**Compressed-air reciprocating saw for bodywork: product brief**

**Who and why**
- Body shops and panel fitters cut car panels, thin aluminium, fibreglass and plastics in places where a disc won't reach.
- They want a small saw for one hand, run from the shop's air line.

**Performance**
- Blade stroke of at least 7.5 mm, running free and in the cut
- At least 5,000 strokes a minute at 6.3 bar
- No more than 250 litres of free air a minute
- Less than half of the drive's shaking force reaches the hand

**Size and handling**
- No longer than 350 mm with its blade
- Grip no more than 45 mm across, the hand control aside
- Under 850 g
- 20 N or less at the middle of the hand control starts it
- Starting takes a separate, deliberate action; letting go stops it
- It can be steadied against the work, with 10 mm of adjustment to bring up fresh teeth
- Exhaust must not blow across the cutting line

**Must fit**
- Standard air-saw blades with a 12.7 mm shank, 0.6 to 0.9 mm thick, changed with one small hand tool
- Hose plugs with a 1/4-18 NPT male thread; the hose may hang any way

**Abuse and surroundings**
- 250 N squeeze on the control, 150 N push against the work, 150 N sideways tug at the hose plug
- Damp, oily air; metal and glass dust

**Standards**
- Safety to ISO 11148-12; vibration measured to ISO 28927-8

**Business**
- 6,000 a year
- Works cost of 80 euros or less

**Maker**
- A mid-sized air-tool firm with CNC machining, grinding, a press shop, a toolroom and an assembly line. Regular suppliers cover castings, forgings, mouldings, sintered parts, heat treatment, coatings, springs, rubber and standard hardware.

---

**What the brief comes down to**

The blade and whatever moves with it will weigh about 86 g. At 5,000 strokes a minute and 7.5 mm of stroke, shaking them takes 0.086 kg x (524 rad/s)² x 3.75 mm = 89 N. The hand may feel less than half of that, in a tool under 850 g. So the drive and its isolation come first, and the housing is built round them.

**A free piston, not a crank**

A vane motor with a crank would hold its stroke in a hard cut. But it needs a reduction gear, a crank and bearings, and its shaking force runs through those bearings into the housing. To isolate it, motor, gear and crank would all have to float. That is hard to fit in a 45 mm grip or an 80 euro cost.

I choose a free piston on the blade's axis. The bore is 18 mm and the rod 8 mm, so the pull at 6.3 bar is at most 0.63 MPa x (254 - 50) mm² = 128 N, less losses. The piston has 14 mm of room between its bumpers. It should turn on trapped air just short of them. The price is that the stroke shortens as the cut gets harder.

A light stepped shuttle behind the cylinder reverses the air. It moves 0.8 mm, thrown by the pressures the piston makes. Its front boss closes the rear port, but for a 0.8 mm bleed, while air feeds the front of the piston; at the rear its rim shuts that feed and two 1.2 mm holes feed the other side. The exhaust ports are 7 mm wide against a piston 8 mm long, so both chambers are shut together for less than 1 mm of travel. Piston and shuttle seal by 0.03 mm of ground play and oil.

**Keeping the recoil out of the hand**

A 3 mm rubber sleeve on the grip would bring its 39.5 mm to 45.5 mm, over the limit. Instead the whole motor floats. Its stack is clamped in a steel liner, 31.8 mm across, which slides in a 32 mm bore between two springs. It can move 5.5 mm forward and 3 mm back before it meets TPU buffers.

Air reaches it through a loose 8 mm tube with an O-ring at each end, so the feed doesn't tie the motor to the housing. Exhaust runs along two flats inside the liner and out at the rear through felt and a pierced cap, away from the cut.

**Holding and guiding the blade**

Two opposed M6 set screws pinch the shank in a slit holder, so any thickness from 0.6 to 0.9 mm fits the 1 mm slit. One 3 mm key reaches both through side windows. A brass collar hoops the jaws.

The piston is round and can't stop the blade turning. The holder's shank is therefore square, 14.9 mm across, and runs in a 15 mm square hole in a hardened nose liner. Two flats on the liner's flange key it to the housing.

A pressed shoe steadies the saw on the work. It rocks 10 degrees on a bracket carried by two 3 mm dowels, which slide 12 mm in the nose ridge. One M3 screw clamps them.

**Starting and stopping**

A poppet valve opens inward against line pressure, so air and spring both close it. Opening takes about 33 N. The stem stands 21 mm from the lever's pivot and the middle of the hand about 54 mm, which gives 33 x 21 / 54 = 13 N.

A sprung catch stands upright between lever and body. With it upright the lever can't reach the stem; a finger must fold it first. A plain lever would be cheaper, but a careless grip would start the saw.

The narrowest hole in the valve is 3.5 mm across.

**Housing and hose**

An aluminium housing would add about 110 g and bring the saw to about 880 g, over the limit. Glass-filled nylon (PA6-GF30) is lighter and warmer to hold. Its grip is a bulged square, 39.5 mm across the faces and 43.1 mm over the corners.

A straight hose fitting would be shorter, but stiff. I use two swivel joints at right angles, each a hollow spigot with a pair of O-rings, whose friction keeps the setting.

The hose must also be able to point forward, past the housing. I allow 28 mm for its coupling, which then needs 21.6 + 14 = 35.6 mm between the hose's axis and the saw's to pass the grip's corners. A plain swivel block would give only 19.9 mm, so the block has a 17 mm neck, which makes it 36.9 mm.

**Making it at 6,000 a year**

- **Housing:** injection moulded, since this volume repays a mould, then bored. A drafted core can't leave a parallel bore for the motor.
- **Cylinder, valve chest, piston and shuttle:** turned, milled, hardened and ground. They need grinding reliefs, and the piston's thread is left soft.
- **Liner:** steel C45 tube, ground and hard chromed outside.
- **Adaptor, throttle case, inlet and swivel blocks:** 6061 aluminium, turned and milled from bar.
- **Lever, shoe and muffler cap:** pressed from sheet, with one thickness and round bends.
- **Catch and shoe bracket:** pressed and sintered, so each keeps its main outline along one pull.
- **Bought:** blade, set screws, dowels, spring pins, rod bush, O-rings and retaining ring, all in standard sizes.

**Putting it together**

1. Fit seal, bush and bumper to the cylinder head, in that order. Pass the rod through and screw on the holder, with a key in the piston's rear face.
2. Stack gasket, cylinder, shuttle, chest and seat plate. Two unevenly set pins stop chest and plate going on half a turn out. Slide the liner over and tighten the adaptor.
3. Load the housing from the rear: nose liner, buffer, spring, motor, buffer, then the throttle case with its tube, rear spring and inlet. Felt, cap and retaining ring close it.
4. Fit the valve cap from below, which also keys the throttle case. Pin on the lever with its catch.
5. Fit collar, blade and screws, then the guide and its clamp, and last the swivel.

**Check against the brief**

- **Stroke, 7.5 mm:** missed in the cut. I estimate 8.5 mm running free, but less than 7.5 mm from about 20 N of cutting force and about 5 mm at 45 N. This is the price of having no crank. A bigger bore would help, but the air has only 10 l/min to spare. So the buyer must say before release whether 7.5 mm up to 20 N will do; if not, a crank is needed.
- **Speed, 5,000 a minute:** to be tested; estimate 5,900.
- **Air, 250 l/min:** to be tested. I estimate 200 running free and 240 in a heavy cut; the loosest fits could exceed the limit. The test must set a closer limit on their play for the production drawings.
- **Shaking force:** to be tested. At the estimated speed and stroke the moving parts need about 140 N. Springs of about 24 N/mm moving 2 mm each way pass on 48 N.
- **Length, 350 mm:** met. It is 315 mm at mid-stroke and under 330 mm with piston and motor fully forward.
- **Grip, 45 mm:** met, 43.1 mm at the corners.
- **Mass, 850 g:** to be weighed on the first saws; I estimate about 770 g.
- **Starting force, 20 N:** to be tested. The valve takes 13 N, and I estimate that the folded catch's spring adds about 5 N.
- **Deliberate start, stop on release:** provided by catch and valve; to be tested to ISO 11148-12. Vibration is to be measured to ISO 28927-8.
- **Steadying, with 10 mm of adjustment:** met by the shoe, which slides 12 mm.
- **Exhaust:** missed in part. Nearly all leaves at the rear, but a little escapes round the square shank toward the nose. A vent in the housing, in the gap between front buffer and motor, must let this out sideways; its size has to be found by test on the first housings.
- **Blades and key:** met. The 1 mm slit takes 0.6 to 0.9 mm, the collar's 12.8 mm bore takes the 12.7 mm shank, and one 3 mm key turns both screws.
- **Hose plug and direction:** met. The socket is tapped 1/4-18 NPT. For a hose that points straight forward, the neck is turned to the side or the top, where a 28 mm coupling clears the grip's corners by 1.3 mm. Underneath, the lever is in its way.
- **250 N squeeze:** met by calculation. The lever rests on its ears and pivot, and bends at 3,800 N mm / 19 mm³ = 200 MPa. Its 16MnCr5 steel yields at about 300 MPa even unhardened.
- **150 N on the work:** to be tested. The dowels bend at 150 N x 20.5 mm / 5.3 mm³ = 580 MPa, which hardened steel carries. But when the guide is drawn out, only the M3 clamp's friction holds it, and the nylon under the dowels creeps. The grip left after that has to be measured; if it is under 150 N, the guide needs a solid stop.
- **150 N at the hose:** met by calculation. A plug stands about 35 mm out of the socket, so its outer end is 60 mm from the elbow's middle. The swivel block bears on the two ends of the stem's spigot, 18 mm apart, and loads the outer one with 150 N x 69 mm / 18 mm = 575 N. The ported waist between them then bends at 575 N x 9.85 mm / 40 mm³ = 140 MPa. Half-hard brass yields at 170 MPa or more. The block's own spigot bends less.
- **Damp, oil and dust:** to be tested. The ground motor parts rely on oil in the air, and the housing is open to dust at the nose's windows and at the vent.
- **Cost, 80 euros:** not costed; every part has to be priced at 6,000 a year before release. The crankless drive, moulded housing, pressed and sintered parts and standard hardware serve it.

The model doesn't yet have the housing vent or the closer limit on the play of piston and shuttle.

Four weak spots remain. The motor's starting is only calculated, and has to be tried with the piston stopped at each point of its travel. At about 0.05 mm of play piston and shuttle are worn out. The rod's O-ring is a wear part. The first throttle valves need a leak test with the catch upright and 250 N on the lever, because pressure sinks the soft ring into its seat and brings the stem nearer the lever.

design.py (build123d, millimetres) builds the pieces and their assembly, and ends with product, the parts list, where each made piece names the folder of its shop programs. Its other words: bodies: what moves as one, the first standing still; joins: how the copies of a body hold; joints: a tree, each at 0 in the pose drawn; flexible: thin and springy; stops: copies that meet at the end of a range; followers: pushed along until they touch; springs: their two ends; order: each copy with the way it comes from, and how far; show: about six seconds of the product at work; stands: false if it is held, hung or bolted down; yearly: how many are made in a year; spec: the ratings, loads, sizes and flows of such a product. Part 1 of 2:

FILE: design.py
"""Inline air body saw. X runs along the axis from the nose to the inlet; the lever hangs below."""
from functools import cache
from math import acos, atan2, cos, degrees, hypot, radians, sin, sqrt, tan

from build123d import *


AXIS_Z = 50
EDGE, LEAD = 0.3, 0.7  # chamfers: a broken edge, the start of a thread
PITCH, RELIEF = 1, 2  # the turned metric threads; the groove that ends a thread or a ground face
NPT_D, NPT_PITCH, NPT_TAPER, NPT_TIP_D = 13.72, 1.411, 1 / 16, 13.25  # 1/4-18 NPT
NPT_CORE, NPT_DEPTH, NPT_DRILLED = 11.1, 10.5, 14.5  # its tap drill and depths
SEAL_D, GLAND_D, GLAND_W = 8, 10.6, 2.15  # gland of an O-ring 8 x 1.5
WIDE_SEAL_D, WIDE_GLAND_D = 10, 12.5  # gland of an O-ring 10 x 1.5
FINE_SEAL_D, FINE_GLAND_D, FINE_W = 6.5, 8.1, 1.3  # gland of an O-ring 6.5 x 1

# Body
BODY_L, GRIP = 206.5, 39.5
GRIP_HALF = GRIP / 2
CROWN_R, CORNER_R, DRAFT = 32, 10, 0.6  # the grip's section is a bulged square
GRIP_ROWS = [(36, 16), (37, 17.7), (39, 18.4), (45, 18.7), (46, 19.4), (47.5, GRIP_HALF), (BODY_L, GRIP_HALF)]  # x, half size
NOSE_ROWS = [(0, 13.2, 8.5, 16.5, 26.5), (39, 17.3, 13.5, 18.2, 34.5)]  # x, radius, ridge's half width and top, width over the beads
BEAD_Z, BEAD_H = 7.5, 4.5
CHIN = [(-0.3, -4), (1, -11, 10), (4, -15), (-2, -15)]
WINDOW_X, WINDOW_L, WINDOW_W = 14.5, 25, 7.5  # the far side mirrors the near one
GROOVE_X, GROOVE_PITCH, GROOVES = 96, 6.2, 11
GROOVE_D, GROOVE_DEPTH, PANEL_Z = 2.2, 0.7, -10
PANEL = [(84, 22), (84, 14), (91, PANEL_Z), (164.5, PANEL_Z), (169.5, 14), (169.5, 22)]
BANDS_X, BAND_W, BAND_DEPTH = (50, 191), 3, 0.4
BADGE_X, BADGE_D, FIELD_DEPTH = 67.5, 21, 0.6
TOP_FIELD_X, TOP_FIELD, REAR_FIELD_X, REAR_FIELD = 63, (12, 6), 198.5, (5.5, 22.5)
LUG = [(165.5, -17), (168.5, -27, 6), (181.5, -32.5, 7), (187.5, -17)]
LUG_W, LUG_GAP, LUG_FLOOR = 22, 16.6, -20
ROOM_HALF, NOSE_BORE_L = (14.9, 16.7), 22  # the cored room at its two ends
RIDGE_HOLLOWS = [(17, 1.6, 13.5), (27, 8.5, 14)]  # x, half width, top
NOSE_BORE, MOTOR_BORE, CASE_BORE = 23, 32, 34
RING_D, RING_T, RING_GROOVE_W = 35.7, 1.5, 1.6  # DIN 472 for a bore of 34

# Blade, holder and nose liner
BLADE_X, BLADE_L, BLADE_BACK = 20.4, 77.5, 3
SHANK_L, SHANK_W, BLADE_T = 23, 12.7, 0.76  # 1/2 inch air-saw shank
TOOTH_PITCH, TEETH, GULLET_L, TOOTH_RELIEF = 25.4 / 24, 52, 1, 26
EDGE_RISE = tan(radians(2))
BLADE = [(0, -SHANK_W / 2), (0, SHANK_W / 2), (-SHANK_L, SHANK_W / 2, 2), (-SHANK_L - 5, BLADE_BACK, 4), (1 - BLADE_L, BLADE_BACK, 4.5),
         (-BLADE_L, (BLADE_L - SHANK_L) * EDGE_RISE - SHANK_W / 2), (-SHANK_L, -SHANK_W / 2)]
TOOTH_TIPS = [(-SHANK_L - k * TOOTH_PITCH, k * TOOTH_PITCH * EDGE_RISE - SHANK_W / 2) for k in range(TEETH)]
HOLDER_X, COLLAR_L, COLLAR_HOLE, COLLAR_SUNK = 6.5, 12.5, 6.2, 7.5
SET_SCREW_AT, SET_SCREW_D, SET_SCREW_L = 8, 6, 8  # two opposed screws
COLLAR_D, COLLAR_BORE = 14.7, 12.8  # passes the nose liner; hoops the jaws and guides the shank's edges
JAWS_D, HOLDER_L, SLIT_L, SLIT_W = COLLAR_BORE - 0.04, 34, 14, 1
SQUARE_HOLE, SQUARE_CORNERS = 15, 17.6  # the nose liner's guide, across its flats and its cut corners
SQUARE_PILOT, SQUARE_LEAD = 14.5, 1  # drilled for the broach; its chamfer leads the holder in
SQUARE, SQUARE_D = SQUARE_HOLE - 0.1, SQUARE_CORNERS - 0.2  # the holder's shank, which keeps the blade from turning
NOSE_LINER_X, NOSE_LINER_L, FLANGE_D, FLANGE_T, FLANGE_FLATS = 3, 35, 28, 3, 25.6  # the flats key it in the body
NOSE_WINDOW_L, NOSE_NECK_D, NOSE_NECK_L, NOSE_SPIGOT = 27.5, 20.5, 12, (19.8, 2)

# Floating motor. At 6.3 bar the piston turns on air cushions short of its bumpers, about 5900 times a minute;
# the motor recoils against it, which leaves the blade a stroke of about 8.5
BORE, PISTON_L, RUNNING = 18, 8, 0.04
SEALING = 0.03  # play of the ground lands of piston and shuttle, which seal by their fit alone
PISTON_KEY, PISTON_KEY_L, PISTON_HOLE, PISTON_DRILLED = 5, 4, 5.2, 5.5
TRAVEL_FRONT, TRAVEL_REAR = 6, 8
ROD_D, ROD_THREAD, ROD_THREAD_L, ROD_TIP_D, ROD_TIP_L = 8, 8, 9.5, 6.6, 3.5
HOLDER_PILOT, HOLDER_TAPPED, HOLDER_DRILLED = 5, 14.7, 16.5  # a plain pilot, then the thread; the rod's tip butts on the floor
FLOAT_FRONT, FLOAT_REAR = 5.5, 3  # free float, up to the buffers
BUFFER_D, BUFFER_WALL, BUFFER_L, BUFFER_GIVE = MOTOR_BORE + 0.4, 3.2, 15, 1.5
FRONT_SPRING, REAR_SPRING = (25, 2.5), (18.4, 2)  # outside diameter, wire
LINER_D, LINER_BORE, LIP_D, LIP_L, LINER_THREAD, LINER_TAPPED = MOTOR_BORE - 0.2, 29, 25.6, 2.5, 30, 11.5
STACK_D, STACK_FLATS = 28.9, 22
HEAD_NOSE, HEAD_T, HEAD_SPIGOT, HEAD_LIP_D, BUSH_D, BUSH_L = 13, 4.5, 2, 8.5, 12, 12
GASKET_T, GASKET_BORE = 0.5, 18.4
BUMPER_D, BUMPER_BEAD, BUMPER_BORE, BUMPER_L, BUMPER_SEAT = 14, 15.4, 9, 5, 1.5
REAR_BUMPER_D, REAR_BUMPER_BORE, REAR_BUMPER_T = 18.8, 8, 2
CYLINDER_L, CYLINDER_WALL, REAR_PORT_D = 30, 3, 7
EXHAUST_D = PISTON_L - 1  # nearly as wide as the piston is long, so that it can't flutter with the front chamber shut
EXHAUST_AT = 13  # ahead of the middle, so that the longer cushion meets the cutting stroke
FEED_D, FEED_R, NOTCH_W, NOTCH_R, NOTCH_DEPTH, GALLERY_D, GALLERY_L = 2.5, 11.7, 3.2, 11.4, 4, 17, 2.5
PIN_D, PIN_HOLE, PIN_L, PIN_DEPTH, PIN_ANGLES = 2, 2.5, 20, 7, (35, 200)  # the chest fits one way only
CHEST_L, CHEST_STEP, LARGE_LAND, SMALL_LAND, VENT_D, VENT_AT = 11, 6, 16, 14.5, 1.8, 5
SHUTTLE_TRAVEL, SHUTTLE_BOSS, SHUTTLE_LAND, SHUTTLE_CUP, SHUTTLE_FLOOR = 0.8, 0.7, 2.5, 12.5, 2.5
SHUTTLE_HOLE_D, SHUTTLE_HOLE_R, SHUTTLE_HOLES, BLEED_D = 1.2, 5.2, 2, 0.8
PLATE_T, AIR_D, FACE_GLAND_D, FACE_GLAND_DEPTH = 2.5, 6, 11, 1.2
ADAPTOR_NOSE, ADAPTOR_T, ADAPTOR_BOSS = 4, 9, 4.5
OUTLET_D, OUTLET_R, OUTLETS = 3, 11.2, 6
BOSS_D, TUBE_BORE, TUBE_SOCKET, TUBE_LIP, TUBE_L = 14, 8.1, 14.5, 1.5, 29
FRONT_SPRING_L, REAR_SPRING_L = BUFFER_L + FLOAT_FRONT + LIP_L, BUFFER_L + FLOAT_REAR
CASE_BOSS = REAR_SPRING_L - ADAPTOR_BOSS - FLOAT_REAR - BUFFER_GIVE
SPRING_X = NOSE_LINER_X + NOSE_LINER_L + FLANGE_T
HEAD_X = SPRING_X + FRONT_SPRING_L
CYLINDER_X = HEAD_X + HEAD_T + GASKET_T
CHEST_X = CYLINDER_X + CYLINDER_L
ADAPTOR_X = CHEST_X + CHEST_L + PLATE_T
MOTOR_END = ADAPTOR_X + ADAPTOR_NOSE + ADAPTOR_T
REAR_BUMPER_X = CHEST_X - CYLINDER_WALL - REAR_BUMPER_T
ROD_L = REAR_BUMPER_X - TRAVEL_REAR - PISTON_L - HOLDER_X - HOLDER_L
PINS = [(FEED_R * sin(radians(angle)), FEED_R * cos(radians(angle))) for angle in PIN_ANGLES]

# Throttle and inlet; heights count from the axis
VALVE_X, STEM_D, INLET_FLATS, INLET_END = 156, 4.55, 18, 211.5
CASE_L, CASE_BLOCK, CASE_FLATS, CASE_NECK_D, CASE_SOCKET = 47.5, 22, 22, 21, 27
INLET_D, INLET_FLATS_L, INLET_SHOULDER_D = 21, 7, 23.5  # a spanner holds the flats while a fitting is turned
INLET_FLANGE_D, INLET_FLANGE_T = 26, 1.5  # keeps the felt against the muffler cap
INLET_THREAD, INLET_THREAD_L, INLET_TAPPED, INLET_HOLE = 16, 18, 20, 9
CAP_Z, CAP_SEAT_Z, CAP_GLAND_Z, CAP_THREAD_Z, SEAT_Z, VALVE_TOP_Z = -19.7, -15, -12, -4.8, 4.2, 14.5
CAP_D, CAP_HOLE, CAP_THREAD, CAP_HEX, CAP_HEX_L, CAP_WAIST_D, CAP_WAIST_Z = 15, 15.5, 12, 8, 2, 8, 0.3
CAP_SEAL_D, CAP_GLAND_D = 7.5, 10.1  # gland of an O-ring 7.5 x 1.5, which clears the thread on its way in
STEM_BORE, THROAT_D, THROAT_L, SEAT_R = 4.6, 5.8, 9.8, 1
STEM_PLAY = 0.7  # a lever squeezed against its upright catch does not reach the stem
SUPPLY_D, SUPPLY_Z, DELIVERY_D, DELIVERY_Z = 4, 5.4, 3.5, -1.5
STEM_SEAL_Z, NECK_Z, POPPET_Z, POPPET_D, POPPET_T, VALVE_SPRING = -12, -7, 5.3, 8, 1, (7, 0.7)
SEAT_GROOVE_D, SEAT_LIP_D, SEAT_LIP_T = 3.2, 5.5, 0.7  # an O-ring 3 x 2 lies stretched behind this lip
FELT_T, FELT_HALF, GRILLE_T, GRILLE_HALF, GRILLE_BORE = 8, 17.1, 1.9, 16.45, INLET_D + 0.2
GRILLE_HOLE_D, GRILLE_HOLE_R, GRILLE_HOLES = 2, 13.5, 16
VALVE_BORES = [(CAP_D, CAP_SEAT_Z), (WIDE_GLAND_D, CAP_GLAND_Z), (CAP_THREAD, CAP_THREAD_Z + 1.5),
               (CAP_THREAD - PITCH, CAP_WAIST_Z), (CAP_GLAND_D, 10), (CAP_GLAND_D - 0.2, VALVE_TOP_Z)]  # diameter and upper end
LEAD_INS, LEAD_IN_ANGLE = [(WIDE_GLAND_D + 0.8, CAP_SEAT_Z), VALVE_BORES[3]], 30  # mouths of the cap's two glands
CASE_X = MOTOR_END + REAR_SPRING_L
CASE_BORE_X = CASE_X - 0.5  # the rear spring holds the case back against the retaining ring
INLET_X = CASE_X + CASE_L
FELT_X = INLET_X + INLET_FLANGE_T
RING_X = FELT_X + FELT_T + GRILLE_T

# Lever and catch; outlines are (along from the knee, above the underside, corner radius)
PIVOT_X, PIVOT_Z, PIVOT_D, PIVOT_BORE, LEVER_TILT = 177, -24.7, 3, 1.8, 12
LEVER_L, TAIL_PIVOT, CATCH_PIVOT = 82, (13, 0, -2.2), (-62, 0, 4.6)
LEVER_W, LEVER_T, LEVER_R, LEVER_TIP_R, PIVOT_HOLE, LEVER_SWING = 16, 1.52, 0.8, 7, 3.2, 8
LEVER_DROP = 3  # free swing outward, so that the heel never holds the throttle open
LEVER_FORM = [(-90, 18, 4), (-90, 0, 4), (0, 0, 6), (10.7, -7.5, 5.5), (26, -7.5, 4), (26, 18, 4)]
LEVER_SIDE = [(-LEVER_L, -12), (-LEVER_L, 1.8), (-72, 2.8, 6), (-62.4, 9.2, 3.5), (-55.5, 5.5, 6), (-4, 4.3, 6), (3.4, 2.4, 6),
              (14.5, 1.6), (22.2, 0.3, 0.8), (15.5, -4.8, 2), (15.5, -12)]
CATCH_R, PROP_L, PROP_R, TAB_L, TAB_LEAN = 2.6, 12.1, 1.7, 9.6, 18
CATCH_W, CATCH_HOLE, CATCH_HUB, CATCH_FOLD = 3.2, 3.3, 6.3, 96.5
COIL_R, COIL_WIRE, COIL_PITCH, COIL_Y, COIL_LEG, BRIDGE_R = 2.7, 0.6, 0.62, 2, 8, 1  # double torsion spring
BRIDGE, BRIDGE_NOTCH = (2, 4.2), 0.8  # its bridge lies in a notch in the prop's back
COIL_ARM = sqrt(hypot(*BRIDGE) ** 2 - COIL_R ** 2)
COIL_TURNS = 6.5 + degrees(atan2(*BRIDGE) - acos(COIL_R / hypot(*BRIDGE))) / 360
SLOT_FRONT = CATCH_PIVOT[0] - TAB_L - CATCH_R - 0.5
SLOT_REAR = CATCH_PIVOT[0] + CATCH_PIVOT[2] * tan(radians(TAB_LEAN)) + CATCH_R / cos(radians(TAB_LEAN))  # stops the catch upright
CATCH_SLOT = [(x, way * (CATCH_W / 2 + 0.2)) for x, way in ((SLOT_FRONT, -1), (SLOT_REAR, -1), (SLOT_REAR, 1), (SLOT_FRONT, 1))]

# Work guide; the shoe's outlines run down from its rivet and back from its face
SHOE_X, SHOE_Z, RIVET_BACK = -15.7, 10, 4.5
RIVET_D, RIVET_HOLE, SHOE_ROCK = 3, 3.2, 10
SHOE_W, SHOE_T, SHOE_R, BLADE_SLOT, BLADE_SLOT_W = 12, 1.21, 0.7, (4.3, 16.4), 3.2  # the slot clears the blade's shank
SHOE_FORM = [(-13, 20, 3), (-13, 0, 3), (24.1, 0, 8), (30.6, 20, 3)]
SHOE_SIDE = [(-4.3, -1), (-4.8, 1.4, 1), (-6.3, 2.6, 2), (-6.3, 7.3, 2.5), (0.25, 7.3, 0.6), (0.25, 13.8, 0.6),
             (27.8, 13.8, 1), (32, 9), (32, -1)]
SHOE_WINDOW = [(4.3, 4.4, 1), (18, 4.4, 1), (18, 9, 1), (4.3, 9, 1)]
BAR_X, BAR_Z, BAR_L, BAR_H = 6.25, 3.3, 5.5, 7
BAR_W, TONGUE_R, TONGUE_W = 17, 3, 8.9
LEG_X, LEG_Z, LEG_D = -11, 13.5, 3
LEG_Y, LEG_L, LEG_SEAT_D, LEG_HOLE_D, LEG_HOLE_L = 4.5, 36, 2.98, 3.2, 25
CLAMP_X, CLAMP_THREAD, CLAMP_L, CLAMP_HEAD = 9, 3, 8, 6.72  # ISO 10642 M3
CLAMP_HOLE, CLAMP_BODY_HOLE, CLAMP_SUNK = 3.4, 3.8, 0.4
SPACER_D, SPACER_T, SPACER_BOSS = 12, 1.8, 1.2
GUIDE_IN, GUIDE_OUT = LEG_X + LEG_L - LEG_HOLE_L, 12

# Swivel
ELBOW_X, BLOCK, BLOCK_END, DOME_H, DOME_R = 233, 19, 10.2, 11.5, 26
NECK_END = 27.2  # the block's neck lets a hose coupling 28 across pass the grip's corners
STEM_HEX, STEM_HEX_L, STEM_THREAD_L = 17, 7.5, 13.5
SOCKET_D, SOCKET_END = 18, 25
END_CAP_D, END_CAP_T, END_CAP_R = 15, 3.3, 1.8
END_CAP_THREAD, END_CAP_L, END_CAP_TAPPED, END_CAP_GLAND, END_CAP_KEY, KEY_DEPTH = 6, 9, 10.6, 1.6, 4, 2
END_CAP_SUNK = END_CAP_GLAND + PITCH  # clears the run-out of the cap's rolled thread
SPIGOT_HOLE, SPIGOT_PORT_D, SPIGOT_SEAL_AT, WAIST_D, WAIST_L, EYE_MOUTH = 5, 4, 6.3, 10, 6, 13.5
EYE_RELIEF_L = SPIGOT_HOLE + 0.6  # a relief in each eye, in which the outer O-ring passes the port untouched
SPIGOT_D, SPIGOT_L, SPIGOT_PORT_AT, STEM_HOLE = WIDE_GLAND_D - 0.12, BLOCK + 0.3, 8.8, 8
SOCKET_Z = -NECK_END - SPIGOT_L / 2


def at(x, z=0, y=0):
    """A place on the saw."""
    return Pos(x, y, AXIS_Z + z)


Z_TO_X, X_TO_Z, Z_TO_Y = Rot(0, 90, 0), Rot(0, -90, 0), Rot(-90, 0, 0)
FROM_BASE = (Align.CENTER, Align.CENTER, Align.MIN)
LEVER = at(PIVOT_X, PIVOT_Z) * Rot(0, -LEVER_TILT, 0) * Pos(TAIL_PIVOT).inverse()
CATCH = LEVER * Pos(CATCH_PIVOT)
STEM_BALL = Axis((VALVE_X, 0, 0), (0, 0, 1)).intersect(Plane(LEVER).offset(LEVER_T + STEM_PLAY + STEM_D / 2))


def turned(x, *steps, mode=Mode.ADD):
    """Revolves steps of (diameter, length, front chamfer, rear chamfer) about X, from x on."""
    points, way = [(x, 0)], 1 if mode == Mode.SUBTRACT else -1
    for step in steps:
        d, length, front, rear = (*step, 0, 0)[:4]
        points += [(x, d / 2 + way * front), (x + front, d / 2), (x + length - rear, d / 2), (x + length, d / 2 + way * rear)]
        x += length
    with BuildSketch() as half:
        Polygon(*dict.fromkeys(points), (x, 0), align=None)
    revolve(half.sketch, Axis.X, mode=mode)


def bored(x, *steps):
    turned(x, *steps, mode=Mode.SUBTRACT)


def drilled(start, along, d, depth):
    with Locations(Plane(start, z_dir=along)):
        Cylinder(d / 2, depth, align=FROM_BASE, mode=Mode.SUBTRACT)


def cross_hole(x, z, d):
    with Locations(Pos(x, 0, z) * Z_TO_Y):
        Hole(d / 2)


def hole_circle(d, radius, count):
    with Locations(Plane.YZ), PolarLocations(radius, count):
        Hole(d / 2)


def flats(across):
    Box(BODY_L, across, CASE_BORE + 2, mode=Mode.INTERSECT)


def outline(corners, plane=Plane.XZ):
    """A polygon; a corner's third number is its radius."""
    with BuildSketch(plane) as shape:
        Polygon(*[corner[:2] for corner in corners], align=None)
        for x, y, radius in (corner for corner in corners if len(corner) == 3):
            fillet(shape.vertices().sort_by_distance((x, y, 0))[0], radius)
    return shape.sketch


def rounded_block(corners, width, radius, inset=0):
    with BuildPart() as block:
        extrude(offset(outline(corners), -inset, mode=Mode.PRIVATE) if inset else outline(corners), width / 2 - inset, both=True)
        fillet(block.faces().filter_by(Axis.Y).edges(), radius - inset)
    return block.part


def pressing(form, side, width, t, r):
    """Sheet pressed to a trough with the section form; its flanges are trimmed to side."""
    with BuildPart() as trough:
        add(rounded_block(form, width, r + t))
        add(rounded_block(form, width, r + t, t), mode=Mode.SUBTRACT)
        extrude(outline(side), width, both=True, mode=Mode.INTERSECT)
    return trough.part


def sleeve(d, bore, length):
    with BuildPart() as ring:
        Cylinder(d / 2, length, align=FROM_BASE)
        Hole(bore / 2)
    return ring.part


def grip_section(x, half):
    inset, centre = GRIP_HALF - half, CROWN_R - GRIP_HALF
    c = (sqrt(2 * (CROWN_R - inset) ** 2 - centre ** 2) - centre) / 2
    corners = [(c, c), (-c, c), (-c, -c), (c, -c)]
    with BuildSketch(Plane.YZ.offset(x)) as shape:
        with BuildLine():
            for k in range(4):
                RadiusArc(corners[k - 1], corners[k], inset - CROWN_R)
        make_face()
        fillet(shape.vertices(), CORNER_R - inset)
    return shape.sketch


def ridge_section(x, half, top):
    with BuildSketch(Plane.YZ.offset(x)) as shape:
        Rectangle(2 * half, GRIP_HALF, align=(Align.CENTER, Align.MIN))
        with Locations((0, top - CROWN_R)):
            Circle(CROWN_R, mode=Mode.INTERSECT)
        fillet(shape.vertices().group_by(Axis.Y)[-1], half / 3.5)
    return shape.sketch


def wire_along(path, d):
    with BuildPart() as wire:
        with BuildSketch(Plane(path @ 0, z_dir=path % 0)):
            Circle(d / 2)
        sweep(path=path)
    return wire.part

def grip_grooves():
    """The round groove that frames the grip panel, and the cross grooves inside it."""
    hoop = grip_section(0, GRIP_HALF + GROOVE_D / 2 - GROOVE_DEPTH).face()
    with BuildLine(Plane.XZ) as panel:
        FilletPolyline(*PANEL, radius=5)
    skin, fence = Shell.extrude(hoop.wire(), (BODY_L, 0, 0)), Shell.extrude(panel.wire(), (0, 2 * GRIP_HALF, 0))
    frame = wire_along(Wire(skin.intersect(fence).edges()), GROOVE_D)
    arch = wire_along(Wire(hoop.split(Plane.XY.offset(PANEL_Z)).edges().filter_by(GeomType.CIRCLE)), GROOVE_D - 0.1)
    return [frame, frame.mirror(Plane.XZ), *[Pos(GROOVE_X + k * GROOVE_PITCH, 0) * arch for k in range(GROOVES)]]

@cache
def body_outside():
    grooves = grip_grooves()
    bands = [(x + way * (BAND_W / 2 - sunk), GRIP_HALF - sunk) for x in BANDS_X for way in (-1, 1) for sunk in (0, BAND_DEPTH)]
    with BuildPart() as fields:
        with BuildSketch(Plane.XZ.offset(-GRIP_HALF - 1)):
            with Locations((BADGE_X, 0)):
                Circle(BADGE_D / 2)
            with Locations((TOP_FIELD_X, GRIP_HALF)):
                Rectangle(*TOP_FIELD)
            with Locations((REAR_FIELD_X, 0)):
                RectangleRounded(*REAR_FIELD, 1)
        extrude(amount=GRIP_HALF + 1, taper=DRAFT)
        mirror(about=Plane.XZ)
        extrude(grip_section(0, GRIP_HALF - FIELD_DEPTH), BODY_L, mode=Mode.SUBTRACT)
    with BuildPart() as body:
        loft([grip_section(*row) for row in sorted(GRIP_ROWS + bands)], ruled=True)
        fillet(body.edges().group_by(Axis.X)[-1], 1.8)
        add(fields.part, mode=Mode.SUBTRACT)
        chamfer([edge for face in body.faces() for rim in face.inner_wires() for edge in rim.edges()], FIELD_DEPTH - 0.1)
        for x, radius, *_ in NOSE_ROWS:
            with BuildSketch(Plane.YZ.offset(x)):
                Circle(radius)
        loft(ruled=True)
        loft([ridge_section(x, half, top) for x, _, half, top, _ in NOSE_ROWS], ruled=True)
        for x, *_, beads in NOSE_ROWS:
            with BuildSketch(Plane.YZ.offset(x)), Locations((0, BEAD_Z)):
                SlotOverall(beads, BEAD_H)
        loft(ruled=True)
        extrude(outline(CHIN), GRIP_HALF, both=True, mode=Mode.SUBTRACT)
        front = body.faces().filter_by_position(Axis.X, -1, 3.5).edges()
        fillet([edge for edge in front if front.count(edge) == 1], 0.6)
        extrude(outline(LUG), LUG_W / 2, both=True, taper=DRAFT)
        add(grooves, mode=Mode.SUBTRACT)
    return body.part


def body_room():
    # The cored inside: its corners keep the wall even, and its four flats are bored to lands
    with BuildPart() as room:
        revolve(outline([(0, 0), (0, NOSE_BORE / 2 - 0.3), (NOSE_BORE_L, NOSE_BORE / 2 - 0.1), (SPRING_X - FLANGE_T, FLANGE_D / 2 - 1.2),
                         (SPRING_X - FLANGE_T, FLANGE_D / 2 + 0.15), (SPRING_X, FLANGE_D / 2 + 0.2), (SPRING_X, 0)]), Axis.X)
        with BuildSketch(Plane.YZ.offset(SPRING_X)):
            Rectangle(FLANGE_FLATS + 0.2, CASE_BORE)
        extrude(amount=-SPRING_X, taper=DRAFT, mode=Mode.INTERSECT)
        loft([grip_section(SPRING_X, ROOM_HALF[0]), grip_section(BODY_L, ROOM_HALF[1])], ruled=True)
        for x, half, top in RIDGE_HOLLOWS:
            loft([ridge_section(x, half, top), ridge_section(SPRING_X, 1.25 * half, top + 0.8)], ruled=True)
    return room.part


def body_pockets():
    """The nose's windows, the gap between the lever's lugs and the seat of the guide spacer."""
    with BuildPart() as windows:
        with BuildSketch(Plane.XZ.offset(-GRIP_HALF)), Locations((WINDOW_X, 0)):
            SlotOverall(WINDOW_L, WINDOW_W)
        extrude(amount=GRIP_HALF, taper=DRAFT)
        mirror(about=Plane.XZ)
    with BuildPart() as gap:
        with BuildSketch(Plane.XY.offset(LUG_FLOOR - 15)), Locations((PIVOT_X, 0)):
            Rectangle(26, LUG_GAP + 30 * tan(radians(DRAFT)))
        extrude(amount=15, taper=DRAFT)
    with BuildPart() as seat, Locations((CLAMP_X, 0, LEG_Z)):
        Cone(SPACER_D / 2 + 0.3, SPACER_D / 2 + 0.4, 5, align=FROM_BASE)
    return windows.part, gap.part, seat.part


def make_body():
    with BuildPart() as body:
        add(body_outside())
        for hollow in (body_room(), *body_pockets()):
            add(hollow, mode=Mode.SUBTRACT)
        bored(0, (NOSE_BORE, SPRING_X), (MOTOR_BORE, CASE_BORE_X - SPRING_X), (CASE_BORE, BODY_L - CASE_BORE_X))
        bored(RING_X + RING_T - RING_GROOVE_W, (RING_D, RING_GROOVE_W))
        for y in (-LEG_Y, LEG_Y):
            drilled((0, y, LEG_Z), (1, 0, 0), LEG_HOLE_D, LEG_HOLE_L)
            with Locations(Pos(LEG_HOLE_L, y, LEG_Z) * Z_TO_X):
                Cone(LEG_HOLE_D / 2, 0, 0.3 * LEG_HOLE_D, align=FROM_BASE, mode=Mode.SUBTRACT)
        drilled((CLAMP_X, 0, 0), (0, 0, 1), CLAMP_BODY_HOLE, GRIP_HALF)
        drilled((VALVE_X, 0, 0), (0, 0, -1), CAP_HOLE, GRIP_HALF + 1)
        cross_hole(PIVOT_X, PIVOT_Z, PIVOT_D)
    return body.part


def guide_section():
    with BuildSketch() as section:
        Rectangle(SQUARE_HOLE, SQUARE_HOLE)
        Rectangle(SQUARE_CORNERS, SQUARE_CORNERS, rotation=45, mode=Mode.INTERSECT)
    return section.face()


def make_nose_liner():
    with BuildPart() as liner:
        length = NOSE_LINER_L + FLANGE_T + NOSE_SPIGOT[1]
        turned(0, (NOSE_BORE - 0.1, NOSE_LINER_L - NOSE_NECK_L, EDGE), (NOSE_NECK_D, NOSE_NECK_L),
               (FLANGE_D - 0.1, FLANGE_T, EDGE, EDGE), (*NOSE_SPIGOT, 0, EDGE))
        flats(FLANGE_FLATS)
        bored(0, (SQUARE_PILOT, length, 0, SQUARE_LEAD))
        extrude(Plane.YZ * guide_section(), length, mode=Mode.SUBTRACT)
        with BuildSketch(Plane.XZ):
            SlotOverall(2 * NOSE_WINDOW_L, WINDOW_W)
        extrude(amount=NOSE_BORE, both=True, mode=Mode.SUBTRACT)
        drilled((CLAMP_X - NOSE_LINER_X, 0, 0), (0, 0, 1), CLAMP_THREAD, NOSE_BORE)
    return liner.part


def make_blade_holder():
    with BuildPart() as holder:
        turned(0, (JAWS_D, COLLAR_L, EDGE), (SQUARE_D, HOLDER_L - COLLAR_L, EDGE, EDGE))
        Box(2 * HOLDER_L, SQUARE, SQUARE, mode=Mode.INTERSECT)
        bored(HOLDER_L - HOLDER_DRILLED, (ROD_THREAD - PITCH, HOLDER_DRILLED - HOLDER_TAPPED), (ROD_THREAD, HOLDER_TAPPED - HOLDER_PILOT),
              (ROD_D + RUNNING / 2, HOLDER_PILOT, 0, EDGE))
        Box(2 * SLIT_L, SLIT_W, SQUARE_D, mode=Mode.SUBTRACT)
        cross_hole(SET_SCREW_AT, 0, SET_SCREW_D)
    return holder.part


def make_blade_collar():
    """Slips on the jaws; the blade screws pass through it and keep it there."""
    with BuildPart() as collar:
        turned(0, (COLLAR_D, COLLAR_L, EDGE, EDGE))
        bored(0, (COLLAR_BORE, COLLAR_L, 0, 0.2))
        with Locations((SET_SCREW_AT, 0, 0)), Locations(Plane.XZ.offset(COLLAR_D / 2), Plane.ZX.offset(COLLAR_D / 2)):
            CounterSinkHole(COLLAR_HOLE / 2, COLLAR_SUNK / 2, counter_sink_angle=90)
    return collar.part


# The motor, its springs and the throttle lie inside the body
def make_main_liner():
    with BuildPart() as liner:
        length = MOTOR_END - HEAD_X
        turned(-LIP_L, (LINER_D, LIP_L + length, 0.5, EDGE))
        bored(-LIP_L, (LIP_D, LIP_L), (LINER_BORE, length - LINER_TAPPED), (LINER_THREAD, LINER_TAPPED))
    return liner.part


def make_cylinder_head():
    with BuildPart() as head:
        turned(-HEAD_NOSE, (16, HEAD_NOSE, EDGE), (STACK_D, HEAD_T, EDGE, EDGE), (BORE - RUNNING, HEAD_SPIGOT))
        lip = HEAD_NOSE + HEAD_T - BUSH_L - GLAND_W - BUMPER_SEAT
        bored(-HEAD_NOSE, (BUSH_D, BUSH_L, EDGE), (GLAND_D, GLAND_W), (HEAD_LIP_D, lip),
              (BUMPER_BEAD + 0.3, FINE_W), (BUMPER_D + 0.4, BUMPER_SEAT + HEAD_SPIGOT - FINE_W, 0, EDGE))
    return head.part


def make_bumper():
    with BuildPart() as bumper:
        Cylinder(BUMPER_D / 2, BUMPER_L, align=FROM_BASE)
        Cylinder(BUMPER_BEAD / 2, FINE_W - 0.2, align=FROM_BASE)
        Hole(BUMPER_BORE / 2)
    return bumper.part


def make_rear_bumper():
    return sleeve(REAR_BUMPER_D, REAR_BUMPER_BORE, REAR_BUMPER_T)


def make_buffer():
    """Catches the motor at each end of its float when the blade is pinched."""
    return sleeve(BUFFER_D, BUFFER_D - 2 * BUFFER_WALL, BUFFER_L)


def make_gasket():
    return sleeve(STACK_D - 0.2, GASKET_BORE, GASKET_T)


def make_piston():
    """The ground rod enters the holder, so that the thread is spared its bending; a key in the rear face holds it for tightening."""
    with BuildPart() as piston:
        plain, end = HOLDER_DRILLED - ROD_TIP_L - ROD_THREAD_L + ROD_L, ROD_L + PISTON_L
        turned(-HOLDER_DRILLED, (ROD_TIP_D, ROD_TIP_L, 0.2), (ROD_THREAD, ROD_THREAD_L, LEAD), (ROD_D - RUNNING, plain - RELIEF - 0.5),
               (ROD_D - 0.5, RELIEF), (ROD_D + 0.5, 0.5, 0.5), (BORE - SEALING, PISTON_L, EDGE, EDGE))
        bored(end - PISTON_DRILLED, (PISTON_HOLE, PISTON_DRILLED))
        with BuildSketch(Plane.YZ.offset(end)):
            RegularPolygon(PISTON_KEY / 2, 6, major_radius=False)
        extrude(amount=-PISTON_KEY_L, mode=Mode.SUBTRACT)
    return piston.part


def feed_passage(notch_x, depth):
    """The lengthwise hole to the front of the piston, and the notch that joins it to the bore."""
    drilled((0, 0, FEED_R), (1, 0, 0), FEED_D, CYLINDER_L)
    with BuildSketch(Plane.YZ.offset(notch_x)) as notch:
        SlotCenterPoint((0, NOTCH_R - 3), (0, NOTCH_R), NOTCH_W)
    extrude(notch.sketch, depth, mode=Mode.SUBTRACT)


def make_cylinder():
    with BuildPart() as cylinder:
        turned(0, (STACK_D, CYLINDER_L, EDGE, EDGE))
        bored(0, (BORE, CYLINDER_L - CYLINDER_WALL - GLAND_W, EDGE), (REAR_BUMPER_D, GLAND_W), (REAR_PORT_D, CYLINDER_WALL))
        flats(STACK_FLATS)
        feed_passage(0, NOTCH_DEPTH)
        cross_hole(EXHAUST_AT, 0, EXHAUST_D)
        for y, z in PINS:
            drilled((CYLINDER_L, y, z), (-1, 0, 0), PIN_D, PIN_DEPTH)
    return cylinder.part


def make_valve_chest():
    with BuildPart() as chest:
        turned(0, (STACK_D, CHEST_L, EDGE, EDGE))
        bored(0, (LARGE_LAND, CHEST_STEP - RELIEF), (LARGE_LAND + 0.6, RELIEF),
              (SMALL_LAND, CHEST_L - CHEST_STEP - GALLERY_L), (GALLERY_D, GALLERY_L))
        flats(STACK_FLATS)
        feed_passage(CHEST_L - GALLERY_L, GALLERY_L)
        cross_hole(VENT_AT, 0, VENT_D)  # lets what leaks past the lands out to both flats, so that the shuttle's step stays free
        for y, z in PINS:
            drilled((0, y, z), (1, 0, 0), PIN_HOLE, CHEST_L)
    return chest.part


def make_shuttle():
    with BuildPart() as shuttle:
        length = CHEST_L - SHUTTLE_TRAVEL
        turned(0, (REAR_PORT_D + 1, SHUTTLE_BOSS), (LARGE_LAND - SEALING, SHUTTLE_LAND), (SMALL_LAND - 0.4, FINE_W),
               (SMALL_LAND - SEALING, length - SHUTTLE_BOSS - SHUTTLE_LAND - FINE_W))
        bored(SHUTTLE_FLOOR, (SHUTTLE_CUP, length - SHUTTLE_FLOOR))
        hole_circle(SHUTTLE_HOLE_D, SHUTTLE_HOLE_R, SHUTTLE_HOLES)  # meter the idle stroke
        bored(0, (BLEED_D, SHUTTLE_FLOOR))  # starts a piston that has stopped at the rear
    return shuttle.part


def make_seat_plate():
    with BuildPart() as plate:
        turned(0, (STACK_D - 0.2, PLATE_T))
        bored(0, (AIR_D, PLATE_T))
        flats(STACK_FLATS)
        for y, z in PINS:
            drilled((0, y, z), (1, 0, 0), PIN_HOLE, PLATE_T)
    return plate.part


def make_adaptor():
    with BuildPart() as adaptor:
        length = ADAPTOR_NOSE + ADAPTOR_T + ADAPTOR_BOSS
        turned(0, (18, ADAPTOR_NOSE, EDGE), (LINER_THREAD, ADAPTOR_T, LEAD, LEAD), (BOSS_D, ADAPTOR_BOSS, 0, EDGE))
        bored(0, (FACE_GLAND_D, FACE_GLAND_DEPTH), (AIR_D, length - TUBE_SOCKET - FACE_GLAND_DEPTH),
              (TUBE_BORE, TUBE_SOCKET - GLAND_W - TUBE_LIP), (GLAND_D, GLAND_W), (TUBE_BORE, TUBE_LIP, 0, EDGE))
        hole_circle(OUTLET_D, OUTLET_R, OUTLETS)  # exhaust; they also take the pin spanner
    return adaptor.part


def make_connecting_tube():
    with BuildPart() as tube:
        turned(0, (SEAL_D, TUBE_L, 0.5, 0.5))
        bored(0, (AIR_D, TUBE_L))
    return tube.part


def coil_spring(d, wire, length):
    return sleeve(d, d - 2 * wire, length)


def make_front_spring():
    return coil_spring(*FRONT_SPRING, FRONT_SPRING_L)


def make_rear_spring():
    return coil_spring(*REAR_SPRING, REAR_SPRING_L)


def make_throttle_spring():
    return coil_spring(*VALVE_SPRING, VALVE_TOP_Z - POPPET_Z - POPPET_T)


def make_throttle_case():
    with BuildPart() as case:
        valve = VALVE_X - CASE_X
        turned(-CASE_BOSS, (BOSS_D, CASE_BOSS, EDGE), (CASE_BORE - 0.1, CASE_BLOCK, EDGE, EDGE),
               (CASE_NECK_D, CASE_L - CASE_BLOCK, 0, EDGE))
        bored(-CASE_BOSS, (TUBE_BORE, TUBE_LIP, EDGE), (GLAND_D, GLAND_W), (TUBE_BORE, TUBE_SOCKET - GLAND_W - TUBE_LIP))
        bored(CASE_L - CASE_SOCKET, (INLET_THREAD - PITCH, CASE_SOCKET - INLET_TAPPED - GLAND_W), (INLET_THREAD, INLET_TAPPED),
              (INLET_THREAD + 0.5, GLAND_W, 0, EDGE))
        flats(CASE_FLATS)
        for d, top in VALVE_BORES:
            drilled((valve, 0, top), (0, 0, -1), d, CASE_BORE)
        for d, mouth in LEAD_INS:
            with Locations((valve, 0, mouth)):
                Cone(d / 2, 0, d / 2 / tan(radians(LEAD_IN_ANGLE)), align=FROM_BASE, mode=Mode.SUBTRACT)
        drilled((valve, 0, SUPPLY_Z), (1, 0, 0), SUPPLY_D, CASE_BLOCK)
        drilled((valve, 0, DELIVERY_Z), (-1, 0, 0), DELIVERY_D, CASE_BLOCK)
    return case.part


def make_valve_cap():
    """Guides the stem, ends in the seat, and keys the throttle case to the body."""
    with BuildPart() as cap:
        land = CAP_GLAND_D - 0.1
        turned(CAP_Z + CAP_HEX_L, (CAP_D - 0.1, CAP_SEAT_Z - CAP_Z - CAP_HEX_L, EDGE), (WIDE_GLAND_D - 0.1, CAP_GLAND_Z - CAP_SEAT_Z - GLAND_W),
               (WIDE_SEAL_D, GLAND_W), (CAP_THREAD, CAP_THREAD_Z - CAP_GLAND_Z, 0, 0.8), (CAP_WAIST_D, CAP_WAIST_Z - CAP_THREAD_Z),
               (land, SEAT_Z - CAP_WAIST_Z - GLAND_W - 1), (CAP_SEAL_D, GLAND_W), (land, 1, 0, 0.2))
        with BuildSketch(Plane.YZ.offset(CAP_Z)):
            RegularPolygon(CAP_HEX / 2, 6, major_radius=False)
        extrude(amount=CAP_HEX_L)
        bored(CAP_Z, (STEM_BORE, SEAT_Z - CAP_Z - THROAT_L, 0, EDGE), (THROAT_D, THROAT_L))
        fillet(cap.faces().sort_by(Axis.X)[-1].inner_wires()[0].edges(), SEAT_R)  # the seat: no edge meets its O-ring
        drilled((DELIVERY_Z, 0, -CAP_WAIST_D), (0, 0, 1), DELIVERY_D, 2 * CAP_WAIST_D)
    return cap.part

def make_throttle_stem():
    """From the ball end up: guide, seal groove, neck for the air, lip and groove for the seat ring, poppet and spring spigot."""
    with BuildPart() as stem:
        ball = STEM_BALL.Z - AXIS_Z
        turned(ball, (STEM_D, STEM_SEAL_Z - ball), (3, FINE_W), (STEM_D, NECK_Z - STEM_SEAL_Z - FINE_W),
               (3, POPPET_Z - NECK_Z - SEAT_LIP_T - GLAND_W), (SEAT_LIP_D, SEAT_LIP_T), (SEAT_GROOVE_D, GLAND_W),
               (POPPET_D, POPPET_T), (5.3, 1.5, 0, EDGE))
        with Locations(Plane.YZ.offset(ball)):
            Sphere(STEM_D / 2)
    return stem.part


def hexagon(across, length, x):
    """A length of hexagon bar from x on, with turned corners."""
    with BuildPart() as bar:
        with BuildSketch(Plane.YZ.offset(x)):
            RegularPolygon(across / 2, 6, major_radius=False)
        extrude(amount=length)
        fall = across / 4 * tan(radians(30))
        revolve(outline([(x, 0), (x, across / 2 - 0.1), (x + fall, 0.75 * across), (x + length - fall, 0.75 * across),
                         (x + length, across / 2 - 0.1), (x + length, 0)]), Axis.X, mode=Mode.INTERSECT)
    return bar.part


def npt_socket(mouth):
    bored(mouth - NPT_DRILLED, (NPT_CORE, NPT_DRILLED - NPT_DEPTH), (NPT_D, NPT_DEPTH))  # 1/4-18 NPT, cut tapered but drawn parallel


def make_inlet():
    with BuildPart() as inlet:
        start, end = -INLET_THREAD_L - GLAND_W, INLET_END - INLET_X
        turned(start, (INLET_THREAD, INLET_THREAD_L, LEAD), (INLET_THREAD - 2, GLAND_W), (INLET_FLANGE_D, INLET_FLANGE_T),
               (INLET_SHOULDER_D, FELT_T), (INLET_D, INLET_END - FELT_X - FELT_T, 0, LEAD))
        with Locations(*[(end, 0, way * INLET_FLATS) for way in (1, -1)]):
            Box(2 * INLET_FLATS_L, INLET_D, INLET_FLATS, mode=Mode.SUBTRACT)
        bored(start, (INLET_HOLE, end - start))
        npt_socket(end)
    return inlet.part


# The exhaust leaves through the rear end
def make_muffler():
    with BuildPart() as felt:
        extrude(grip_section(0, FELT_HALF), FELT_T)
        bored(0, (INLET_SHOULDER_D, FELT_T))
    return felt.part


def make_muffler_cap():
    with BuildPart() as grille:
        extrude(grip_section(0, GRILLE_HALF), GRILLE_T)
        bored(0, (GRILLE_BORE, GRILLE_T))
        hole_circle(GRILLE_HOLE_D, GRILLE_HOLE_R, GRILLE_HOLES)
    return grille.part


def make_retaining_ring():
    with BuildPart() as ring:
        with BuildSketch(Plane.YZ):
            Circle(RING_D / 2)
            with Locations((0, 0.7)):
                Circle(RING_D / 2 - 2.6, mode=Mode.SUBTRACT)
            with PolarLocations(14.3, 2, 70, 80):
                Circle(2.6)
                Circle(1.25, mode=Mode.SUBTRACT)
            Polygon((0, 0), (4, 20), (-4, 20), align=None, mode=Mode.SUBTRACT)
        extrude(amount=RING_T)
    return ring.part


def make_lever():
    with BuildPart() as lever:
        add(pressing(LEVER_FORM, LEVER_SIDE, LEVER_W, LEVER_T, LEVER_R))
        with BuildSketch():
            RectangleRounded(2 * LEVER_L - 0.2, LEVER_W + 0.2, LEVER_TIP_R)
        extrude(amount=LEVER_W, both=True, mode=Mode.INTERSECT)
        extrude(outline(CATCH_SLOT, Plane.XY), 2 * LEVER_T, both=True, mode=Mode.SUBTRACT)
        cross_hole(TAIL_PIVOT[0], TAIL_PIVOT[2], PIVOT_HOLE)
        cross_hole(CATCH_PIVOT[0], CATCH_PIVOT[2], PIVOT_D)
    return lever.part


def dowel(d, length):
    with BuildPart() as pin:
        Cylinder(d / 2, length, align=FROM_BASE)
        chamfer(pin.edges().filter_by(GeomType.CIRCLE), EDGE)
    return pin.part


def make_catch():
    with BuildPart() as catch:
        with BuildSketch(Plane.XZ):
            Polygon((CATCH_R, 0), (PROP_R, PROP_L), (-PROP_R, PROP_L), (-CATCH_R, 0), align=None)
            with Locations((0, PROP_L)):
                Circle(PROP_R)
            with Locations(Rot(0, 0, TAB_LEAN) * Pos(0, -TAB_L / 2)):
                SlotCenterToCenter(TAB_L, 2 * CATCH_R, rotation=90)
            Circle(CATCH_HUB / 2)
            Circle(CATCH_HOLE / 2, mode=Mode.SUBTRACT)
            with Locations((BRIDGE[0] + (BRIDGE_NOTCH - COIL_WIRE) / 2 + 1, BRIDGE[1])):
                SlotCenterToCenter(2, BRIDGE_NOTCH, mode=Mode.SUBTRACT)
        extrude(amount=CATCH_W / 2, both=True)
    return catch.part


@cache
def catch_spring_path():
    """From a leg on the lever's floor round the pin, across the prop's back, and round the pin again to the other leg."""
    height = COIL_TURNS * COIL_PITCH
    with BuildLine() as path:
        coil = Plane((0, COIL_Y + height, 0), x_dir=(0, 0, -1), z_dir=(0, -1, 0)) * Edge.make_helix(COIL_PITCH, height, COIL_R, lefthand=True)
        Line(coil @ 0 + (COIL_LEG, 0, 0), coil @ 0)
        add(coil)
        arm = Line(coil @ 1, coil @ 1 + Vector(BRIDGE_R - COIL_ARM, 0, 0).rotate(Axis.Y, 360 * COIL_TURNS))
        corner = TangentArc(arm @ 1, (BRIDGE[0], COIL_Y - BRIDGE_R, BRIDGE[1]), tangent=arm % 1)
        mirror(about=Plane.XZ)
        Line(corner @ 1, (BRIDGE[0], BRIDGE_R - COIL_Y, BRIDGE[1]))
    return path.wire()


def make_catch_spring():
    return wire_along(catch_spring_path(), COIL_WIRE)


def make_shoe():
    with BuildPart() as shoe:
        add(pressing(SHOE_FORM, SHOE_SIDE, SHOE_W, SHOE_T, SHOE_R))
        extrude(outline(SHOE_WINDOW), SHOE_W, both=True, mode=Mode.SUBTRACT)
        with BuildSketch():
            SlotCenterPoint((sum(BLADE_SLOT) / 2, 0), (BLADE_SLOT[1], 0), BLADE_SLOT_W)
        extrude(amount=SHOE_T, mode=Mode.SUBTRACT)
        cross_hole(0, RIVET_BACK, RIVET_HOLE)
    return shoe.part


def bracket_blank():
    with BuildPart() as blank:
        with BuildSketch(Plane.XZ), Locations((BAR_X, BAR_Z)):
            RectangleRounded(BAR_L, BAR_H, 0.8)
        extrude(amount=BAR_W / 2, both=True)
        with BuildSketch(Plane.XZ):
            SlotCenterPoint((2.5, BAR_Z / 2), (0, 0), 2 * TONGUE_R)
        extrude(amount=TONGUE_W / 2, both=True)
    return blank.part


def make_shoe_bracket():
    with BuildPart() as bracket:
        add(bracket_blank())
        cross_hole(0, 0, RIVET_HOLE)
        for y in (-LEG_Y, LEG_Y):
            drilled((LEG_X - SHOE_X, y, LEG_Z - SHOE_Z), (1, 0, 0), LEG_SEAT_D, BAR_L)
    return bracket.part


def make_guide_spacer():
    with BuildPart() as spacer:
        turned(-SPACER_BOSS, (2 * LEG_Y - LEG_D - 0.4, SPACER_BOSS), (SPACER_D, SPACER_T, 0, LEAD))
        with Locations(Plane.YZ.offset(SPACER_T)):
            CounterSinkHole(CLAMP_HOLE / 2, CLAMP_HEAD / 2 + CLAMP_SUNK, counter_sink_angle=90)
    return spacer.part


def spigot(x):
    # The hollow pivot of a swivel block, from x on: a ported waist between two seal grooves
    outer = SPIGOT_L / 2 - SPIGOT_SEAL_AT - GLAND_W / 2
    groove, land = (WIDE_SEAL_D, GLAND_W), (SPIGOT_D, SPIGOT_SEAL_AT - (GLAND_W + WAIST_L) / 2)
    turned(x, (SPIGOT_D, outer), groove, land, (WAIST_D, WAIST_L), land, groove, (SPIGOT_D, outer, 0, EDGE))
    bored(x + SPIGOT_L - END_CAP_TAPPED, (END_CAP_THREAD, END_CAP_TAPPED - END_CAP_SUNK), (END_CAP_THREAD + 0.2, END_CAP_SUNK - END_CAP_GLAND),
          (FINE_GLAND_D, END_CAP_GLAND, 0, 0.2))
    drilled((x + SPIGOT_PORT_AT, 0, -SPIGOT_D), (0, 0, 1), SPIGOT_PORT_D, 2 * SPIGOT_D)


def swivel_cube():
    """Square bar with a domed end and turned corners, bored across for a spigot and relieved round the port."""
    with BuildPart() as cube:
        with BuildSketch():
            with Locations((DOME_R - DOME_H, 0)):
                Circle(DOME_R)
            Polygon((-DOME_R, 0), (BLOCK_END, 0), (BLOCK_END, BLOCK / 2 - 0.2), (BLOCK_END - 2, 14), (-DOME_R, 14),
                    align=None, mode=Mode.INTERSECT)
        revolve(axis=Axis.X)
        Box(2 * DOME_R, BLOCK, BLOCK, mode=Mode.INTERSECT)
        with Locations(Plane.XY.offset(BLOCK / 2), Plane.YX.offset(BLOCK / 2)):
            CounterSinkHole(WIDE_GLAND_D / 2, EYE_MOUTH / 2, counter_sink_angle=90)
        r, half = EYE_MOUTH / 2, EYE_RELIEF_L / 2
        ramp = half + (r - WIDE_GLAND_D / 2) / tan(radians(LEAD_IN_ANGLE))
        revolve(outline([(0, -ramp), (WIDE_GLAND_D / 2, -ramp), (r, -half), (r, half), (WIDE_GLAND_D / 2, ramp), (0, ramp)]),
                Axis.Z, mode=Mode.SUBTRACT)
    return cube.part


def make_swivel_stem():
    with BuildPart() as stem:
        start = -STEM_HEX_L - STEM_THREAD_L
        full = start + (NPT_D - NPT_TIP_D) / NPT_TAPER  # 1/4-18 NPT
        revolve(outline([(start, 0), (start, NPT_TIP_D / 2 - 1), (start + 1, (NPT_TIP_D + NPT_TAPER) / 2), (full, NPT_D / 2),
                         (-STEM_HEX_L, NPT_D / 2), (-STEM_HEX_L, 0)]), Axis.X)
        add(hexagon(STEM_HEX, STEM_HEX_L, -STEM_HEX_L))
        spigot(0)
        bored(start, (STEM_HOLE, -start - RELIEF), (SPIGOT_HOLE, SPIGOT_L + RELIEF))
    return stem.part


def make_swivel_block():
    with BuildPart() as block:
        add(swivel_cube())
        turned(BLOCK_END, (SOCKET_D, NECK_END - BLOCK_END))
        spigot(NECK_END)
        bored(0, (SPIGOT_HOLE, NECK_END + SPIGOT_L))
    return block.part


def make_swivel_socket():
    with BuildPart() as socket:
        add(swivel_cube())
        turned(BLOCK_END, (SOCKET_D, SOCKET_END - BLOCK_END, 0, 1))
        bored(0, (SPIGOT_HOLE, SOCKET_END))
        npt_socket(SOCKET_END)
    return socket.part


def make_swivel_cap():
    with BuildPart() as cap:
        turned(-END_CAP_L, (END_CAP_THREAD, END_CAP_L - FINE_W, LEAD), (FINE_SEAL_D, FINE_W, 0.2), (END_CAP_D, END_CAP_T))
        fillet(cap.edges().sort_by(Axis.X)[-1], END_CAP_R)
        with BuildSketch(Plane.YZ.offset(END_CAP_T)):
            RegularPolygon(END_CAP_KEY / 2, 6, major_radius=False)
        extrude(amount=-KEY_DEPTH, mode=Mode.SUBTRACT)
    return cap.part


# Bought parts
def make_blade():
    # High-speed steel teeth on a spring back; they cut on the pull. Their wavy set is not drawn
    with BuildPart() as blade:
        extrude(outline(BLADE), BLADE_T / 2, both=True)
        with BuildSketch(Plane.XZ), Locations(TOOTH_TIPS):
            Polygon((0, 0), (-GULLET_L, GULLET_L * tan(radians(TOOTH_RELIEF))), (-GULLET_L, 0), align=None)
        extrude(amount=BLADE_T, both=True, mode=Mode.SUBTRACT)
    return blade.part


def o_ring(bore, cord):
    with BuildPart() as ring:
        Torus((bore + cord) / 2, cord / 2)
    return ring.part


def socket_screw(d, length, key, depth, head=0):
    with BuildPart() as screw:
        top = [(d / 2, (d - head) / 2), (head / 2, 0)] if head else [(d / 2, 0)]
        revolve(outline([(0, 0), (0, -length), (0.4 * d, -length), (d / 2, 0.1 * d - length), *top]), Axis.Z)
        with BuildSketch():
            RegularPolygon(key / 2, 6, major_radius=False)
        extrude(amount=-depth, mode=Mode.SUBTRACT)
    return screw.part


def make_rivet():
    with BuildPart() as rivet:
        with BuildSketch(Plane.XZ):
            with BuildLine():
                Polyline((0, 1.8), (0, -SHOE_W / 2), (RIVET_D / 2, -SHOE_W / 2), (RIVET_D / 2, 0), (2.63, 0))
                TangentArc((0, 1.8), (2.63, 0), tangent=(1, 0))
            make_face()
        revolve(axis=Axis.Z)
        mirror(about=Plane.XY.offset(-SHOE_W / 2))
    return rivet.part


if __name__ == "__main__":
    seal, wide_seal, fine_seal = o_ring(SEAL_D, 1.5), o_ring(WIDE_SEAL_D, 1.5), o_ring(FINE_SEAL_D, 1)
    stack_pin, set_screw = sleeve(PIN_D, 1.2, PIN_L), socket_screw(SET_SCREW_D, SET_SCREW_L, 3, 3.1)
    tube_seals = (MOTOR_END + ADAPTOR_BOSS - TUBE_LIP - GLAND_W / 2, CASE_X - CASE_BOSS + TUBE_LIP + GLAND_W / 2)
    motor_seals = (HEAD_X - HEAD_NOSE + BUSH_L + GLAND_W / 2, ADAPTOR_X + FACE_GLAND_DEPTH / 2, *tube_seals)
    spigots = (at(ELBOW_X), at(ELBOW_X, SOCKET_Z) * Z_TO_X)  # their middles
    assembly = Compound(children=[
        at(0) * make_body(),  # Body-1
        at(NOSE_LINER_X) * make_nose_liner(),  # Nose liner-1
        at(HOLDER_X) * make_blade_holder(),  # Blade holder-1
        at(HOLDER_X) * make_blade_collar(),  # Blade collar-1
        at(BLADE_X) * make_blade(),  # Blade-1
        *[at(HOLDER_X + SET_SCREW_AT) * Rot(turn, 0, 0) * Pos(0, 0, BLADE_T / 2 + SET_SCREW_L) * set_screw for turn in (90, -90)],  # Blade screw
